**Background**

Panel builders control heaters, transformer primaries and half-controlled rectifiers with two external thyristors of up to 150 A. They need a small single-phase SCR trigger board that times the gate pulses by phase angle and separates the control electronics from the mains. The load current doesn't cross the board.

**Goals**

- Follow a 4–20 mA, 0–10 V or 1–5 V command, or a 10 kΩ potentiometer, from off to full power.
- Work on mains of 100 to 400 V, 50 or 60 Hz.
- Give each gate at least 0.15 A throughout its pulse, for gates that need up to 3 V, and also close to the zero crossing.
- Withstand 2.5 kV between control and mains for 2 s, on every board.
- Lose no more than 2 W at 400 V.
- Take twelve wires of 0.5 to 1.5 mm² (six control, four gate and cathode, two mains), fastened with an ordinary screwdriver to IEC 60999 at 0.4 N m. No loose part may fall into the cabinet.
- Show that control power is on.

**Constraints**

- Volume: 10,000 a year.
- Supply: 12 V DC.
- Mounting: four nylon M3 spacers, 8 mm high, at 42.4 × 49 mm, with nylon screws whose heads are 6 mm across.
- Room: 54 × 62 mm in plan, and 16 mm above the spacers.
- Environment: a locked, fused cabinet with still air at 0 to 50 °C and occasional condensation. Only electricians open it, with the mains isolated.
- Plastics that hold live metal must be self-extinguishing, class V-0.
- Cost: a low-priced industrial component. Cost matters at every piece.
- Maker: an electronics firm with board assembly, coil winding and a test bench. Its regular suppliers cover sheet metal, castings, turned and milled parts, mouldings, fasteners, springs, ceramics, labels, cable and plating.

# The design

**Getting a pulse across the barrier**

1. **The gate's energy comes from the 12 V side.** One degree after the crossing, 100 V mains stands at 141 × sin 1° = 2.5 V. An opto-triac that fires the gate from the anode voltage can't turn on a 3 V gate there. An isolated supply and coupler for each gate would work, but needs two converters. A pulse transformer carries energy and timing through one barrier, so I use that.

2. **Each gate has its own transformer.** One core with three windings would need three sections in a 5.9 mm bobbin. Four 0.8 mm flanges leave 0.9 mm per section, or four turns of 0.19 mm wire per layer. Forty turns then build up 1.7 mm, and there is 1.4 mm between tube and core leg. A larger core costs board area, and one shorted gate would load the other.

3. **The core is sized by flux.** A 3 V gate, its diode and the coil drop put about 4 V on the winding for 20 µs. The centre leg is 1.85 × 4 = 7.4 mm². With 40 turns the swing is 4 × 20 µs / (40 × 7.4 mm²) = 0.27 T. The glue line between the ground legs is the only gap. I estimate that it leaves 0.03 T of remanence, so the peak is 0.30 T. MnZn ferrite saturates near 0.4 T when warm.

4. **Insulation is on the wire first.** The 0.125 mm copper is fully insulated to 0.19 mm. Nine turns fill 1.71 of the 1.75 mm section, and five nested layers build 0.85 mm. A 0.8 mm middle flange parts the two coils. Primary pins are 5 mm apart and secondary pins 2.5 mm, in rows 7 mm apart, so the transformer can't be fitted the wrong way round.

**Reading the mains without heating the cabinet**

5. **Two 100 kΩ resistors in series feed two opposed optocouplers.** At 400 V they carry 2 mA and lose 0.4 W each. A single 33 kΩ would lose 400² / 33,000 = 4.8 W, over twice the whole allowance. The upper resistor is a 3 W, 500 V type: if the other shorts, it loses 1.6 W and survives. Its axis is 3 mm above the board at one edge, and its body is 14 mm from the nearest electrolytic.

6. **Commands meet at the controller's 5 V range.** A 220 Ω shunt turns 20 mA into 4.4 V, a 2:1 divider turns 10 V into 5 V, and 1–5 V is read directly. Across 5 V, the 10 kΩ potentiometer would draw 0.5 mA and be read likewise.

**Twelve wires on a small board**

7. **Control and mains take opposite edges.** One row of twelve at 5 mm pitch is 60 mm long. On an edge it covers two fixing holes, and anywhere it puts a mains wire beside a control wire. Two rows of six are 30 mm long and fit the 36.4 mm between screw heads. The control row stands 0.7 mm clear of the nearest head. At 0.2 mm, the 0.25 mm of play in the pin and screw holes could make them touch, and soldering would need a jig. Their pins are 41.6 mm apart, and the transformers and optocouplers bridge the space between. The tracks, not in the model yet, are to keep 4 mm between mains and control copper.

8. **The board is 48 × 55 × 1.6 mm FR4.** The 3.2 mm fixing holes leave 1.2 mm of laminate at the nearest edge.

**A terminal with one joint in its current path**

9. **The clamp stands still and the screw moves.** A rising cage needs a separate fixed conductor between wire and board. Here one brass block has the wire way, the thread and the solder pin, so the wire touches the piece that is soldered.

10. **A leaf lies between screw and strands.** A turning screw tip cuts fine strands. A 0.08 mm stainless loop takes the rubbing and springs up again on loosening. The way is 2.6 mm across, with 2.0 mm open under the leaf. Fully down, the leaf leaves 0.30 mm², so a 0.5 mm² wire is gripped before it bottoms.

11. **The clamp must take the screw force.** At 0.4 N m an M2.5 screw pushes with about 0.4 / (0.2 × 0.0025) = 800 N. The two cheeks beside the way are 0.5 × 4.5 mm each, giving about 180 MPa. Half-hard C260 yields near 360 MPa and soft brass near 110, while low friction could double the force. So its strength isn't shown: the cheeks' hardness and the highest force must be settled before release, and the cheeks thickened if they would yield.

12. **The screw is captive.** Its 3.7 mm head sits under a 3.4 mm lip, with 0.1 mm of travel left when the clamp is open.

**Making the pieces**

| Piece | Material and process | What it asks |
|---|---|---|
| Board | FR4, etched, drilled, plated and routed | copper clear of edges and screw heads |
| Bobbin | PPS-GF40, injection moulded round its pins | 0.8 mm walls; slides for the bore |
| Bobbin pin | C10C steel wire, headed, tinned | a head for anchorage |
| Windings | insulated copper, spindle wound | a coil clear of the core |
| Core half | MnZn ferrite, pressed, sintered, ground | one constant section |
| Core tape | adhesive polyester, wound | rounded core corners |
| Terminal housing | PA6 V0, injection moulded | draft; one slide for the mouths |
| Clamp | C260 brass, headed, drilled, tapped, tinned | no undercut in the blank |
| Wire guard | 301 strip, progressive die | inner bends of six thicknesses |
| Screw | 23MnB4, headed, rolled, hardened, zinc plated | a point smaller than the thread |

Bought parts are the controller, optocouplers, drivers, regulator, diodes, a small transistor, a resettable fuse, chip resistors and capacitors, two 100 µF electrolytics, the sensing resistor and a 3 mm red LED for control power. Complete two-pole terminals are also sold. The choice to make them is not costed.

**Order of assembly**

1. Mould the bobbins round their pins. Wind both sections, solder the ends and varnish.
2. Glue the core halves through each bobbin and tape them. Test ratio and insulation.
3. Pass each guard's tongue through its clamp, push the pair into the housing from the front, drive the screw and hot swage the lip.
4. Reflow the top surface parts and glue those underneath.
5. Insert the resistor, LED, transformers and electrolytics, then the terminals. Each block's groove drops over its neighbour's tongue.
6. Wave solder, program and test. Mask the terminals and lacquer against condensation.

**Check against the brief**

| Target | Verdict |
|---|---|
| 54 × 62 mm plan | Met: 48 × 55 mm |
| 16 mm above spacers | Met: 1.6 + 12.5 = 14.1 mm |
| Spacers at 42.4 × 49 mm, 8 mm high | Met: leads end 2.2 mm below the board, 5.8 mm from the plate |
| 6 mm screw heads | Met for the control row, 0.7 mm clear, but not shown for the lamp, 0.26 mm clear: for each the play in its own and the screw's holes adds up to 0.25 mm, which leaves the lamp 0.01 mm for tolerances. It must move towards the terminals |
| Wires of 0.5 to 1.5 mm² | Met in size: 2.0 mm opening, for conductors up to 1.8 mm across |
| IEC 60999 at 0.4 N m | To be tested; an ordinary 0.5 × 3 mm blade passes the 3.4 mm lip and fits the 0.7 mm slot |
| No loose parts | Screws captive; the lip's hold against a driver is to be tested |
| 0.15 A into a 3 V gate | To be tested: estimated 0.19 A at the pulse's end |
| 2.5 kV for 2 s | To be tested on every board |
| Control separated from mains | Missed: spacings are below those asked of open parts at 400 V, and the insulation isn't reinforced |
| 2 W at 400 V | Sensing 0.8 W; total estimated at 1.3 W, to be tested |
| Commands, off to full power, 100 to 400 V at 50 and 60 Hz | To be tested with thyristors |
| 12 V supply and power lamp | To be tested on each board |
| V-0 plastics | Grades chosen: FR4, PPS-GF40, PA6 V0. The PA6 must be rated V-0 at the housing's 0.4 mm end walls, or these thickened |
| 0 to 50 °C, still air, condensation | To be tested; lacquer is the only seal |
| 10,000 a year | Not shown: every process is a series process, but capacity for 20,000 transformers and 120,000 clamps must be worked out |
| Low price | Not costed |

**Trade-offs I accept**

- The board has no finger protection or breaking capacity. It relies on the locked, fused cabinet.
- Strongly inductive loads need an RC snubber for the thyristor to latch. This one stays open, as the brief includes transformer primaries: the snubber must be sized and the buyer asked to fit it.
- The guard keeps a small kink under the screw after its first tightening.
- Exchanging a board means loosening twelve terminal screws and removing four fixing screws.

**What comes next**

The model that follows has neither of these changes yet. Both hold up its release, the second because bought terminals may need other holes in the board.

1. **Widen the insulation.** The spacings are below the 5.5 and 6.3 mm asked of open parts at 400 V. The coils are 1.4 mm apart over the flange and 0.5 mm from the core. The sensing resistor is 1.4 mm from a core. Backed-out screw heads are about 2.3 mm apart over the housing. Control wiring must not be treated as safe to touch. Before release, both transformers, the mains terminals and the board's layout must change until every spacing is as asked and control has reinforced insulation, which needs wider gaps still. A new layout must show whether this fits the room in plan and height.
2. **Cost every piece.** Compare our terminals, tools included, with bought ones for the same duty, and buy those if they are cheaper.

design.py (build123d, millimetres) builds the pieces and their assembly, and ends with product, the parts list, where each made piece names the folder of its shop programs. Its other words: bodies: what moves as one, the first standing still; joins: how the copies of a body hold; joints: a tree, each at 0 in the pose drawn; flexible: thin and springy; stops: copies that meet at the end of a range; springs: their two ends; order: each copy with the way it comes from, and how far; show: about six seconds of the product at work; stands: false if it is held, hung or bolted down; mounted: what a wall, door or bench holds; set: formed after fitting; part_of: the larger machine; yearly: how many are made in a year; spec: the ratings, loads, sizes and flows of such a product; tools: tool points with their payload.

FILE: design.py
"""Single-phase SCR trigger board: 12 V DC control, two transformer-isolated gate outputs, 100 to 400 V mains."""
from math import acos, degrees

from build123d import *


# Board
BOARD_W, BOARD_L, BOARD_T = 48, 55, 1.6
BOARD_CHAMFER = 1.2
HOLE_D, HOLE_DX, HOLE_DY = 3.2, 42.4, 49  # ISO 273 fine, for M3
TAIL = 3.8  # leads end this far under the board's top face
TOP = TAIL  # height of the board's top face

# Terminal block: two poles at 5.0, wires of 0.5 to 1.5 mm2 (IEC 60999)
PITCH, BLOCKS = 5, 3
CONTROL_X, MAINS_X, ROW_Y = -2.5, -0.75, 20.8
BLOCK_L, BLOCK_H, BLOCK_FRONT, BLOCK_BACK = 2 * PITCH, 12.5, 4, 5
LEDGE_Z, LEDGE_FRONT, CROWN_FRONT = 8.3, 3.4, 2.65
DRAFT, CROWN_DRAFT = 0.5, 1.5  # under and over the parting
MOUTH_W, MOUTH_FLOOR, MOUTH_ROOF = 4.1, 0.7, 7.6
FUNNEL_L = 1  # leads the clamp from the mouth into its seat
WELL_D = 3.9
LIP_D, LIP_H, LIP_LAND = 3.4, 0.5, 0.2  # swaged over the fitted screw, as the core can't strip it
PROBE_D, PROBE_Y, PROBE_FLAT = 2, 3.2, 0.6
DOVETAIL_Y, DOVETAIL_H, DOVETAIL_OUT, DOVETAIL_ROOT, DOVETAIL_TIP = 3.4, 9.6, 0.5, 0.8, 1.5
DOVETAIL_PLAY, GROOVE_H = 0.1, 9.8
CLAMP_W, CLAMP_L, CLAMP_TOP, CLAMP_R, CLAMP_GRIP = 3.6, 4.5, 7.4, 0.3, 0.08
WAY_D, WAY_Z, WAY_CHAMFER = 2.6, 3.4, 0.3
CLAMP_PIN_D, CLAMP_DRILL = 1, 1.3
GUARD_W, GUARD_T, GUARD_R = 1.6, 0.08, 0.5
GUARD_TOP, GUARD_FRONT, GUARD_BACK = 4.2, 2, 4.3  # with the clamp 2.0 open
RAMP_L, RAMP_ANGLE = 1.5, 45
FORK_W, FORK_GAP = 3.3, 1.2
POCKET_W, POCKET_BACK, CORING_D = 2, 4.4, 1.6
HEAD_D, HEAD_H, HEAD_CHAMFER, SLOT_W, SLOT_DEPTH = 3.7, 1.7, 0.1, 0.7, 0.8
SCREW_D, SCREW_L, SCREW_PITCH = 2.5, 6, 0.45  # M2.5, 0.4 N m
DOG_D, DOG_L, DOG_CHAMFER = 1.8, 0.9, 0.15  # the point takes the guard to 0.3 over the floor of the wire way
TURNS_OUT = (BLOCK_H - LIP_H - GUARD_TOP - SCREW_L - HEAD_H) / SCREW_PITCH  # until the head meets the lip
TURNS_IN = 3.85  # until the guard's edges meet the wire way
SLOT_ANGLES = [72, 5, 115, 8, 148, 25, 48, 45, 88, 35, 22, 172]
CLAMP_LOW = MOUTH_FLOOR + GUARD_T

# Pulse transformer: EE8.3 class, 1:1
PULSE_US, REPEAT_US = 20, 400  # the flux swings 0.22 T on a usual gate, 0.27 T on one of 3 V
TRANSFORMERS = [(-19.3, 6.6), (13.4, 9.1)]
AXIS_Z = 4.8
CORE_W, CORE_L, CORE_H, CORE_R = 8.6, 4.1, 4, 0.3
WINDOW_W, WINDOW_L, WINDOW_R = 6.4, 3.05, 0.2
LEG_W = 1.85
PLAY = 0.1  # round the core in the bobbin
WALL = 0.8  # thinnest wall that the bobbin's plastic fills
BORE_W, BORE_H = LEG_W + 2 * PLAY, CORE_H + 2 * PLAY
TUBE_W, TUBE_H, TUBE_R = BORE_W + 2 * WALL, BORE_H + 2 * WALL, 0.8
BOBBIN_L = 2 * (WINDOW_L - PLAY)
FLANGE_W, FLANGE_H, FLANGE_R = 6, 8.1, 0.4
FLANGE_PITCH = (BOBBIN_L - WALL) / 2
RAIL_W, RAIL_END = 7, 4.5
RAIL_LOW, RAIL_TOP = AXIS_Z - FLANGE_H / 2, AXIS_Z - CORE_H / 2
FOOT_W, FOOT_DX = 1.2, 5.6
PRIMARY_DX, PIN_DY = 5, 7
SECONDARY_DX = 2.5  # keys the transformer, and keeps its mains pins away from the control parts
PIN_D, PIN_L, PIN_DRILL = 0.6, 6, 0.8
PIN_HEAD_D, PIN_HEAD_H = 0.9, 0.3  # moulded in, as pressing would crack the rails
TURNS, LAYER_TURNS, COPPER_D, WIRE_D = 40, 9, 0.125, 0.19  # fully insulated wire, FIW 5
COIL_Y, COIL_L, COIL_BUILD = FLANGE_PITCH / 2, FLANGE_PITCH - WALL, 0.85  # five nested layers
TURN_SLOPE = 12  # each turn shows as a low ridge
WRAP_Z, WRAP_D, WRAP_H, WRAP_PLAY = 0.35, 1, 0.4, 0.02  # two turns round the pin
TAPE_T = 0.15

# Electrolytic capacitors, 6.3 x 11
CAPACITORS = [(17.2, -13.3), (-20.3, -12.1)]
CAN_D, CAN_H, CAN_R, CAN_FACE_D, SLEEVE_T = 6.4, 11.5, 0.6, 4.1, 0.15
BEAD_Z, BEAD_R, BEAD_DEPTH = 1.8, 0.7, 0.3
VENT_L, VENT_W, VENT_DEPTH, VENT_ANGLE = 3.7, 0.3, 0.15, 25
CAN_LEAD_PITCH, LEAD_D, LEAD_DRILL = 2.5, 0.5, 0.8

# Mains-sensing resistor: 100k, behind 100k on the underside, loses 0.4 W at 400 V, where 33k alone would burn
RESISTOR = (21.5, 11)
RESISTOR_L, RESISTOR_D, RESISTOR_WAIST, RESISTOR_CAP, RESISTOR_Z = 14.3, 4.8, 4.4, 3.2, 3
RESISTOR_NOSE, RESISTOR_SHOULDER = 1.3, 0.6
RESISTOR_PITCH, RESISTOR_LEAD, RESISTOR_DRILL = 16.6, 0.7, 1
RESISTOR_STRAIGHT, RESISTOR_BEND = 0.8, 1.05  # J-STD-001 lead form

# Power lamp, 3 mm
LED = (16.1, -23.7)
LED_D, LED_H, LED_RIM_D, LED_RIM_H, LED_LIFT, LED_PITCH = 3, 5.3, 3.8, 1, 1.4, 2.54

ON = (Align.CENTER, Align.CENTER, Align.MIN)
SIDES = (-1, 1)
ROWS = [Location((CONTROL_X, -ROW_Y, TOP)), Location((MAINS_X, ROW_Y, TOP), 180)]
BLOCK_PLACES = [row * Pos((i - (BLOCKS - 1) / 2) * BLOCK_L, 0) for row in ROWS for i in range(BLOCKS)]
POLE_PLACES = [block * Pos(side * PITCH / 2, 0) for block in BLOCK_PLACES for side in SIDES]

# Leads about the middle of their part, pin 1 first
ROW_LEADS = [((i + 0.5 - BLOCKS) * PITCH, 0) for i in range(2 * BLOCKS)]
PRIMARY_LEADS = [(side * PRIMARY_DX / 2, -PIN_DY / 2) for side in SIDES]
SECONDARY_LEADS = [(side * SECONDARY_DX / 2, PIN_DY / 2) for side in SIDES]
BOBBIN_LEADS = PRIMARY_LEADS + SECONDARY_LEADS
CAN_LEADS = [(0, -side * CAN_LEAD_PITCH / 2) for side in SIDES]
RESISTOR_LEADS = [(0, side * RESISTOR_PITCH / 2) for side in SIDES]
LED_LEADS = [(0, side * LED_PITCH / 2) for side in SIDES]
LEADED = {  # place, leads, drill
    "J1": ((CONTROL_X, -ROW_Y), ROW_LEADS, CLAMP_DRILL),
    "J2": ((MAINS_X, ROW_Y), ROW_LEADS, CLAMP_DRILL),
    "T1A": (TRANSFORMERS[0], PRIMARY_LEADS, PIN_DRILL),
    "T1B": (TRANSFORMERS[0], SECONDARY_LEADS, PIN_DRILL),
    "T2A": (TRANSFORMERS[1], PRIMARY_LEADS, PIN_DRILL),
    "T2B": (TRANSFORMERS[1], SECONDARY_LEADS, PIN_DRILL),
    "C1": (CAPACITORS[0], CAN_LEADS, LEAD_DRILL),
    "C2": (CAPACITORS[1], CAN_LEADS, LEAD_DRILL),
    "R1": (RESISTOR, RESISTOR_LEADS, RESISTOR_DRILL),
    "D1": (LED, LED_LEADS, LEAD_DRILL),
}


def make_board():
    with BuildPart() as board:
        with BuildSketch() as outline:
            Rectangle(BOARD_W, BOARD_L)
            chamfer(outline.vertices(), BOARD_CHAMFER)
        extrude(amount=BOARD_T)
        with GridLocations(HOLE_DX, HOLE_DY, 2, 2):
            Hole(HOLE_D / 2)
        for place, leads, drill in LEADED.values():
            with Locations(place), Locations(*leads):
                Hole(drill / 2)
    return board.part


def make_bobbin():
    pin = make_pin()
    with BuildPart() as bobbin:
        with BuildSketch(Plane.XZ), Locations((0, AXIS_Z)):
            RectangleRounded(TUBE_W, TUBE_H, TUBE_R)
        extrude(amount=BOBBIN_L / 2, both=True)
        for y in (-FLANGE_PITCH, 0, FLANGE_PITCH):  # the middle flange and the coats of both wires part mains from control
            with BuildSketch(Plane.XZ.offset(y)), Locations((0, AXIS_Z)):
                RectangleRounded(FLANGE_W, FLANGE_H, FLANGE_R)
            extrude(amount=WALL / 2, both=True)
        rail_l = RAIL_END - BOBBIN_L / 2 + WALL
        with BuildSketch(Plane.XY.offset(RAIL_LOW)), GridLocations(0, 2 * RAIL_END - rail_l, 1, 2):
            Rectangle(RAIL_W, rail_l)  # the rails hold the pins and carry the core
        extrude(amount=RAIL_TOP - RAIL_LOW)
        with BuildSketch(), Locations((0, -PIN_DY / 2), *[(side * FOOT_DX / 2, PIN_DY / 2) for side in SIDES]):
            Rectangle(FOOT_W, FOOT_W)  # the feet keep the wire ends off the board
        extrude(amount=RAIL_LOW)
        with Locations((0, 0, AXIS_Z)):
            Box(BORE_W, 2 * RAIL_END, BORE_H, mode=Mode.SUBTRACT)
        with Locations((0, 0, -TAIL)), Locations(*BOBBIN_LEADS):
            add(pin, mode=Mode.SUBTRACT)
    return bobbin.part


def make_pin():
    with BuildPart() as pin:
        Cylinder(PIN_D / 2, PIN_L, align=ON)
        with Locations((0, 0, PIN_L - PIN_HEAD_H)):
            Cylinder(PIN_HEAD_D / 2, PIN_HEAD_H, align=ON)
    return pin.part


def make_winding(pin_dx):
    """A coil and its two ends, which pass under the rail and are wrapped round their pins."""
    with BuildPart() as turn:  # one turn of each layer
        with BuildSketch(Plane.XZ):
            RectangleRounded(TUBE_W + 2 * COIL_BUILD, TUBE_H + 2 * COIL_BUILD, TUBE_R + COIL_BUILD)
        extrude(amount=COIL_L / LAYER_TURNS / 2, both=True, taper=TURN_SLOPE)
    with BuildPart() as wire_end:
        start, wrap = (SECONDARY_DX / 2, 0, -TUBE_H / 2), (pin_dx / 2, PIN_DY / 2 - COIL_Y, WRAP_Z - AXIS_Z)
        with BuildLine():
            FilletPolyline(start, (SECONDARY_DX / 2, 0, WRAP_Z - AXIS_Z), wrap, radius=2 * WIRE_D)
        with BuildSketch(Plane(start)):
            Circle(WIRE_D / 2)
        sweep()
        with Locations(wrap):
            Cylinder(WRAP_D / 2, WRAP_H)
            Cylinder((PIN_D + WRAP_PLAY) / 2, WRAP_H, mode=Mode.SUBTRACT)
    with BuildPart() as winding:
        with GridLocations(0, COIL_L / LAYER_TURNS, 1, LAYER_TURNS):
            add(turn.part)
        with BuildSketch(Plane.XZ):
            RectangleRounded(TUBE_W, TUBE_H, TUBE_R)
        extrude(amount=COIL_L, both=True, mode=Mode.SUBTRACT)
        add(wire_end.part)
        mirror(wire_end.part, about=Plane.YZ)
    return winding.part


def make_core_half(grinding_stock=0):
    with BuildPart() as core:
        with BuildSketch() as section:
            with Locations((0, CORE_L)):
                Rectangle(CORE_W, CORE_L + grinding_stock, align=(Align.CENTER, Align.MAX))
            fillet(section.vertices().group_by(Axis.Y)[-1], CORE_R)
            with GridLocations((WINDOW_W + LEG_W) / 2, 0, 2, 1):
                RectangleRounded((WINDOW_W - LEG_W) / 2, 2 * WINDOW_L, WINDOW_R, mode=Mode.SUBTRACT)
        extrude(amount=CORE_H / 2, both=True)
    return core.part


def make_core_tape():
    with BuildPart() as tape:
        with BuildSketch():
            RectangleRounded(CORE_W + 2 * TAPE_T, 2 * (CORE_L + TAPE_T), CORE_R + TAPE_T)
            RectangleRounded(CORE_W, 2 * CORE_L, CORE_R, mode=Mode.SUBTRACT)
        extrude(amount=CORE_H / 2, both=True)
    return tape.part


def dovetail():
    with BuildSketch() as section:
        Polygon((-DOVETAIL_PLAY, -DOVETAIL_ROOT / 2), (DOVETAIL_OUT, -DOVETAIL_TIP / 2),
                (DOVETAIL_OUT, DOVETAIL_TIP / 2), (-DOVETAIL_PLAY, DOVETAIL_ROOT / 2), align=None)
    return section.sketch


def pole_room():
    """Plan of a pole: the wire mouth, a funnel, the clamp's seat and a pocket for the guard's loop."""
    seat = (CLAMP_W - CLAMP_GRIP) / 2
    with BuildSketch() as plan:
        Polygon((0, -BLOCK_FRONT), (MOUTH_W / 2, -BLOCK_FRONT), (MOUTH_W / 2, -CLAMP_L / 2 - FUNNEL_L), (seat, -CLAMP_L / 2),
                (seat, CLAMP_L / 2), (POCKET_W / 2, CLAMP_L / 2), (POCKET_W / 2, POCKET_BACK), (0, POCKET_BACK), align=None)
        mirror(about=Plane.YZ)
    return plan.sketch


def well_lip():
    with BuildPart() as lip:
        with BuildSketch(Plane.XZ), Locations((0, BLOCK_H - LIP_H)):
            Polygon((LIP_D / 2, 0), (WELL_D / 2, 0), (WELL_D / 2, LIP_H), (LIP_D / 2, LIP_LAND), align=None)
        revolve()
    return lip.part


def make_terminal_housing(collar=None):
    """With a collar it is the housing as moulded, before the collars are swaged into lips."""
    tongue, room, lip = dovetail(), pole_room(), collar or well_lip()
    with BuildPart() as housing:
        with BuildSketch(Plane.XY.offset(DOVETAIL_H)) as parting, Locations((0, BLOCK_BACK)):
            Rectangle(BLOCK_L, 2 * BLOCK_BACK, align=(Align.CENTER, Align.MAX))
        extrude(parting.sketch, BLOCK_H - DOVETAIL_H, taper=CROWN_DRAFT)
        extrude(parting.sketch, -DOVETAIL_H, taper=DRAFT)
        with BuildSketch(Plane.YZ) as profile:
            Polygon((-BLOCK_FRONT, 0), (BLOCK_L, 0), (BLOCK_L, BLOCK_H), (-CROWN_FRONT, BLOCK_H),
                    (-LEDGE_FRONT, LEDGE_Z), (-BLOCK_FRONT, LEDGE_Z), align=None)
        extrude(profile.sketch, BLOCK_L, both=True, mode=Mode.INTERSECT)
        # Tongue and groove link the blocks into a row
        extrude(Pos(BLOCK_L / 2, DOVETAIL_Y) * tongue, DOVETAIL_H)
        with BuildSketch() as groove:
            add(Pos(-BLOCK_L / 2, DOVETAIL_Y) * tongue)
            offset(amount=DOVETAIL_PLAY)
        extrude(groove.sketch, GROOVE_H, mode=Mode.SUBTRACT)
        with BuildSketch(Plane.XY.offset(MOUTH_FLOOR)) as rooms, GridLocations(PITCH, 0, 2, 1):
            add(room)
        extrude(rooms.sketch, MOUTH_ROOF - MOUTH_FLOOR, mode=Mode.SUBTRACT)
        with Locations((0, CLAMP_DRILL / 2)), GridLocations(PITCH, 0, 2, 1):  # the pin's way in
            Box(CLAMP_DRILL, BLOCK_L, MOUTH_FLOOR, align=(Align.CENTER, Align.MAX, Align.MIN), mode=Mode.SUBTRACT)
        with BuildSketch(Plane.XY.offset(BLOCK_H)) as wells, GridLocations(PITCH, 0, 2, 1):
            with Locations((0, PROBE_Y)):  # a test probe reaches the guard here
                Circle(PROBE_D / 2)
            Rectangle(PROBE_D, 2 * (PROBE_Y - PROBE_FLAT), mode=Mode.SUBTRACT)
            Circle(WELL_D / 2)
        extrude(wells.sketch, MOUTH_ROOF - BLOCK_H, taper=DRAFT, mode=Mode.SUBTRACT)
        with GridLocations(PITCH, 0, 2, 1):
            add(lip)
        with BuildSketch() as coring, Locations((0, DOVETAIL_Y)):
            Circle(CORING_D / 2)  # cores out the back between the poles
        extrude(coring.sketch, DOVETAIL_H, taper=DRAFT, mode=Mode.SUBTRACT)
    return housing.part


def make_terminal_clamp():
    with BuildPart() as clamp:
        with BuildSketch(Plane.XY.offset(CLAMP_LOW)):
            RectangleRounded(CLAMP_W, CLAMP_L, CLAMP_R)
        extrude(amount=CLAMP_TOP - CLAMP_LOW)
        with Locations((0, 0, -TAIL)):
            Cylinder(CLAMP_PIN_D / 2, TAIL + CLAMP_LOW, align=ON)
        with Locations(Plane.XZ.offset(CLAMP_L / 2)), Locations((0, WAY_Z)):
            CounterSinkHole(WAY_D / 2, WAY_D / 2 + WAY_CHAMFER, counter_sink_angle=90)
        with Locations((0, 0, WAY_Z)):
            Cylinder(SCREW_D / 2, SCREW_L, align=ON, mode=Mode.SUBTRACT)
    return clamp.part


def make_wire_guard():
    """A spring loop: its fork lies under the clamp, astride the pin; its tongue follows the screw's tip,
    and ends in a ramp that leads the wire under it and hooks the guard on the clamp."""
    with BuildPart() as guard:
        with BuildSketch(Plane.YZ):
            with BuildLine():
                low, high, back = MOUTH_FLOOR + GUARD_T / 2, GUARD_TOP - GUARD_T / 2, GUARD_BACK - GUARD_T / 2
                tip = Vector(-GUARD_FRONT, high) + Vector(-RAMP_L, 0).rotate(Axis.Z, -RAMP_ANGLE)
                FilletPolyline((0, low), (back, low), (back, high), (-GUARD_FRONT, high), tip, radius=GUARD_R + GUARD_T / 2)
            trace(line_width=GUARD_T)
        extrude(amount=GUARD_W / 2, both=True)
        with BuildSketch(Plane.XY.offset(MOUTH_FLOOR)):
            Rectangle(FORK_W, 2 * GUARD_FRONT)
        extrude(amount=GUARD_T)
        with BuildSketch(Plane.XY.offset(MOUTH_FLOOR)):
            SlotCenterPoint((0, -GUARD_FRONT), (0, 0), FORK_GAP)
        extrude(amount=GUARD_T, mode=Mode.SUBTRACT)
    return guard.part


def make_terminal_screw():
    with BuildPart() as screw:
        Cylinder(DOG_D / 2, DOG_L, align=ON)
        chamfer(screw.edges().sort_by(Axis.Z)[0], DOG_CHAMFER)
        with Locations((0, 0, DOG_L)):
            Cylinder(SCREW_D / 2, SCREW_L - DOG_L, align=ON)
        with Locations((0, 0, SCREW_L)):
            Cylinder(HEAD_D / 2, HEAD_H, align=ON)
        chamfer(screw.edges().sort_by(Axis.Z)[-1], HEAD_CHAMFER)
        with Locations((0, 0, SCREW_L + HEAD_H - SLOT_DEPTH)):
            Box(WELL_D, SLOT_W, SLOT_DEPTH, align=ON, mode=Mode.SUBTRACT)
    return screw.part


def can_section(inset):
    """Half section of an electrolytic with its sealing bead, inset from the outside of the sleeve."""
    with BuildSketch() as section:
        with Locations((0, CAN_H / 2)):
            Rectangle(CAN_D / 2 - inset, CAN_H - 2 * inset, align=(Align.MIN, Align.CENTER))
        fillet(section.vertices().group_by(Axis.X)[-1], CAN_R - inset)
        with Locations((CAN_D / 2 + BEAD_R - BEAD_DEPTH, BEAD_Z)):
            Circle(BEAD_R + inset, mode=Mode.SUBTRACT)
    return Plane.XZ * section.sketch


def make_capacitor_can():
    with BuildPart() as can:
        revolve(can_section(SLEEVE_T))
        with Locations((0, 0, CAN_H - SLEEVE_T - VENT_DEPTH)):
            for angle in (VENT_ANGLE, VENT_ANGLE + 90):
                Box(VENT_L, VENT_W, VENT_DEPTH, rotation=(0, 0, angle), align=ON, mode=Mode.SUBTRACT)
        with Locations((0, 0, -TAIL)), Locations(*CAN_LEADS):
            Cylinder(LEAD_D / 2, TAIL + SLEEVE_T, align=ON)
    return can.part


def make_capacitor_sleeve():
    with BuildPart() as sleeve:
        revolve(can_section(0))
        revolve(can_section(SLEEVE_T), mode=Mode.SUBTRACT)
        Hole(CAN_FACE_D / 2)
    return sleeve.part


def make_sensing_resistor():
    with BuildPart() as resistor:
        with BuildSketch(Plane.XY.offset(RESISTOR_Z)) as section:
            end, neck = RESISTOR_L / 2, RESISTOR_L / 2 - RESISTOR_CAP
            Polygon((0, 0), (RESISTOR_WAIST / 2, 0), (RESISTOR_WAIST / 2, neck), (RESISTOR_D / 2, neck + RESISTOR_SHOULDER),
                    (RESISTOR_D / 2, end), (0, end), align=None)
            fillet([corner for corner in section.vertices() if corner.X > 1 and corner.Y > 1], RESISTOR_NOSE)
        revolve(axis=Axis((0, 0, RESISTOR_Z), (0, 1, 0)))
        with BuildLine(Plane.YZ):
            reach, hole = end + RESISTOR_STRAIGHT, RESISTOR_PITCH / 2
            kink = degrees(acos((RESISTOR_BEND + hole - reach) / (2 * RESISTOR_BEND)))  # it holds the body off the board
            lead = Line((0, RESISTOR_Z), (reach, RESISTOR_Z))
            for angle in (-90 - kink, kink):
                lead = JernArc(lead @ 1, lead % 1, RESISTOR_BEND, angle)
            Line(lead @ 1, (hole, -TAIL))
        with BuildSketch(Plane.XZ), Locations((0, RESISTOR_Z)):
            Circle(RESISTOR_LEAD / 2)
        sweep()
        mirror(about=Plane.XZ)
    return resistor.part


def make_led():
    with BuildPart() as led:
        with Locations((0, 0, LED_LIFT)):
            Cylinder(LED_RIM_D / 2, LED_RIM_H, align=ON)
            Cylinder(LED_D / 2, LED_H - LED_D / 2, align=ON)
            with Locations((0, 0, LED_H - LED_D / 2)):
                Sphere(LED_D / 2)
        with Locations((0, 0, -TAIL)), Locations(*LED_LEADS):
            Cylinder(LEAD_D / 2, TAIL + LED_LIFT, align=ON)
    return led.part


if __name__ == "__main__":
    bobbin, pin, core, tape = make_bobbin(), make_pin(), make_core_half(), make_core_tape()
    primary, secondary = make_winding(PRIMARY_DX), make_winding(SECONDARY_DX)
    housing, clamp, guard, screw = make_terminal_housing(), make_terminal_clamp(), make_wire_guard(), make_terminal_screw()
    can, sleeve = make_capacitor_can(), make_capacitor_sleeve()
    cores = [Location((x, y, TOP + AXIS_Z)) for x, y in TRANSFORMERS]
    assembly = Compound(children=[
        Location((0, 0, TOP - BOARD_T)) * make_board(),  # Board-1
        *[Location((x, y, TOP)) * bobbin for x, y in TRANSFORMERS],  # Bobbin
        *[Location((x + dx, y + dy, TOP - TAIL)) * pin for x, y in TRANSFORMERS for dx, dy in BOBBIN_LEADS],  # Pin
        *[place * Location((0, -COIL_Y, 0), 180) * primary for place in cores],  # Primary winding
        *[place * Pos(0, COIL_Y) * secondary for place in cores],  # Secondary winding
        *[place * Rot(0, 0, turn) * core for place in cores for turn in (0, 180)],  # Core half
        *[place * tape for place in cores],  # Core tape
        *[place * housing for place in BLOCK_PLACES],  # Terminal housing
        *[place * clamp for place in POLE_PLACES],  # Terminal clamp
        *[place * guard for place in POLE_PLACES],  # Wire guard
        *[place * Location((0, 0, GUARD_TOP), turn) * screw for place, turn in zip(POLE_PLACES, SLOT_ANGLES)],  # Terminal screw
        *[Location((x, y, TOP)) * can for x, y in CAPACITORS],  # Capacitor can
        *[Location((x, y, TOP)) * sleeve for x, y in CAPACITORS],  # Capacitor sleeve
        Location((*RESISTOR, TOP)) * make_sensing_resistor(),  # Sensing resistor-1
        Location((*LED, TOP)) * make_led(),  # LED-1
    ])


def copies(name, unit, count):
    """The copies of a piece that belong to unit 1, 2, ..., each unit having count of them."""
    return [f"{name}-{(unit - 1) * count + i + 1}" for i in range(count)]


def transformer_joins(n):
    halves, pins = copies("Core half", n, 2), copies("Pin", n, 4)
    return [*[[f"Bobbin-{n}", pin, "overmould"] for pin in pins],
            *[[pin, "Board-1", "solder"] for pin in pins],
            *[[f"{coil} winding-{n}", pin, "solder"] for coil, ends in (("Primary", pins[:2]), ("Secondary", pins[2:])) for pin in ends],
            # Varnish holds the windings, epoxy the core, and the tape's own adhesive the tape
            *[[piece, f"Bobbin-{n}", "glue"] for piece in (f"Primary winding-{n}", f"Secondary winding-{n}", *halves)],
            [*halves, "glue"],
            *[[f"Core tape-{n}", half, "glue"] for half in halves]]


def transformer_steps(n):
    back, front = copies("Core half", n, 2)
    steps = [{"put": copies("Pin", n, 4)},
             {"put": [f"Bobbin-{n}"], **DOWN},  # it is moulded round the pins, not pushed on
             {"put": [f"Primary winding-{n}"], "in_place": "wound"},
             {"put": [f"Secondary winding-{n}"], "in_place": "wound"},
             {"put": [back], "from": [0, 1, 0], "travel": 8},
             {"put": [front], "from": [0, -1, 0], "travel": 8},
             {"put": [f"Core tape-{n}"], "in_place": "wound"}]
    return [{"group": f"transformer {n}", "steps": steps}, {"put": [f"@transformer {n}"], **DOWN}]


def terminal_steps(n):
    front, poles = -1 if n <= BLOCKS else 1, (2 * n - 1, 2 * n)
    hook = [[0, 0, -WAY_D / 2], [0, -front * BLOCK_L, 0]]  # the tongue goes through the middle of the wire way, and is then lifted
    clamps = [{"group": f"pole {p}", "steps": [{"put": [f"Terminal clamp-{p}"]}, {"put": [f"Wire guard-{p}"], "path": hook}]}
              for p in poles]
    steps = [{"put": [f"Terminal housing-{n}"]},
             *[{"put": [f"@pole {p}"], "from": [0, front, 0], "travel": 12} for p in poles],
             {"put": copies("Terminal screw", n, 2), **DOWN}]
    return [*clamps, {"group": f"terminal {n}", "steps": steps}, {"put": [f"@terminal {n}"], **DOWN}]


def on_axis(pole, z):
    return list((pole * Pos(0, 0, z)).position)


def thread(male, low, high):
    return [{"male": male, "d": SCREW_D, "pitch": SCREW_PITCH, "from": [0, 0, low], "to": [0, 0, high]}]


ELECTROLYTIC = "electrolytic capacitor 100 uF 25 V, 6.3 x 11"
DOWN = {"from": [0, 0, 1], "travel": 20}
POLES = range(1, len(POLE_PLACES) + 1)
OUT, SHUT = -360 * TURNS_OUT, 360 * TURNS_IN

product = {
    "name": "Single-phase SCR trigger board",
    "yearly": 10000,
    "pieces": {
        "Board": {"folder": "board", "material": "FR4", "finish": "green plastic"},
        "Bobbin": {"folder": "bobbin", "material": "PPS-GF40", "finish": "black plastic"},
        "Pin": {"folder": "pin", "material": "cold-heading steel C10C", "finish": "tin"},
        "Primary winding": {"folder": "primary_winding", "material": "copper winding", "finish": "copper"},
        "Secondary winding": {"folder": "secondary_winding", "material": "copper winding", "finish": "#b8323c plastic"},
        "Core half": {"folder": "core_half", "material": "ceramic ferrite MnZn", "finish": "#46484a plastic"},
        # Adhesive polyester tape
        "Core tape": {"folder": "core_tape", "material": "insulation winding", "finish": "#9a9c34 plastic"},
        "Terminal housing": {"folder": "terminal_housing", "material": "PA6 V0", "finish": "#14509e plastic", "set": True},
        "Terminal clamp": {"folder": "terminal_clamp", "material": "brass C260", "finish": "tin",
                           "threads": thread(False, WAY_Z, CLAMP_TOP)},
        "Wire guard": {"folder": "wire_guard", "material": "stainless spring steel 301", "finish": "stainless steel",
                       "flexible": True},
        "Terminal screw": {"folder": "terminal_screw", "material": "bolt steel 23MnB4", "finish": "zinc steel",
                           "threads": thread(True, DOG_L, SCREW_L)},
        "Capacitor can": {"bought": ELECTROLYTIC, "material": "aluminium", "finish": "aluminium", "grams": 0.5},
        "Capacitor sleeve": {"bought": ELECTROLYTIC, "material": "PET", "finish": "black plastic", "grams": 0.05},
        "Sensing resistor": {"bought": "flameproof metal film resistor 100k 3 W 500 V", "material": "ceramic",
                             "finish": "#1f78b4 paint", "grams": 1},
        "LED": {"bought": "red LED 3 mm, 2 V 20 mA", "material": "epoxy", "finish": "#c0281e plastic", "grams": 0.15},
    },
    "bodies": {"board": ["Board-1"], **{f"screw {n}": [f"Terminal screw-{n}"] for n in POLES}},
    "joins": [*transformer_joins(1), *transformer_joins(2),
              # A light push fit on two faces, which only locates: the captive screw pins the clamp in
              *[[f"Terminal clamp-{n}", f"Terminal housing-{(n + 1) // 2}", "press"] for n in POLES],
              *[[f"Terminal clamp-{n}", "Board-1", "solder"] for n in POLES],
              *[[part, "Board-1", "solder"] for part in ("Capacitor can-1", "Capacitor can-2", "Sensing resistor-1", "LED-1")]],
    "joints": [{"name": f"clamp {n}", "type": "screw", "on": "board", "moves": f"screw {n}",
                "at": on_axis(place, CLAMP_TOP), "axis": [0, 0, -1], "pitch": SCREW_PITCH, "range": [OUT, SHUT]}
               for n, place in zip(POLES, POLE_PLACES)],
    "stops": [{"joint": f"clamp {n}", "at": OUT, "between": [f"Terminal screw-{n}", f"Terminal housing-{(n + 1) // 2}"]} for n in POLES],
    "springs": [{"copy": f"Wire guard-{n}", "from": ["board", on_axis(place, CLAMP_LOW)], "to": [f"screw {n}", on_axis(place, GUARD_TOP)]}
                for n, place in zip(POLES, POLE_PLACES)],
    "order": [{"put": ["Board-1"]},  # with its surface parts on; after all soldering it is programmed, tested and lacquered
              {"put": ["Sensing resistor-1", "LED-1"], **DOWN},
              *transformer_steps(1), *transformer_steps(2),
              *[{"put": [f"Capacitor can-{n}", f"Capacitor sleeve-{n}"], **DOWN} for n in (1, 2)],
              *[step for n in range(len(BLOCK_PLACES)) for step in terminal_steps(n + 1)]],
    "show": [*[{"move": {f"clamp {n}": 0.4 * SHUT for n in row}, "seconds": 2} for row in (POLES[6:], POLES[:6])],
             {"light": True, "seconds": 2}],
    "stands": False,
    "mounted": ["Board-1"],
    "part_of": "thyristor power controller",
    # Volts are the mains', fused in the cabinet; amps are a gate pulse's peak; the supply is 12 V DC
    "spec": {"size": [BOARD_W, BOARD_L, TOP + BLOCK_H], "volts": 400, "amps": 0.4, "hz": 50, "watts_lost": 1.3,
             "cooling": "AN", "ip": 0, "grams": 29, "test_kv": 2.5, "fixings": "nylon M3 screws and spacers, 5 high or more",
             "loads": [{"joint": "clamp 1", "newton_metres": 0.4}, {"on": "Terminal screw-3", "newtons": 50, "way": [0, 0, -1]}],
             "mates": [["Board-1", f"holes {HOLE_DX} x {HOLE_DY}"],
                       ["Terminal clamp-1", "conductor 1.5 mm2"], ["Terminal clamp-7", "conductor 1.5 mm2"]],
             "swap": {"pull": [0, 0, 1], "grip": "Board-1", "live": False, "tools": True}},
}
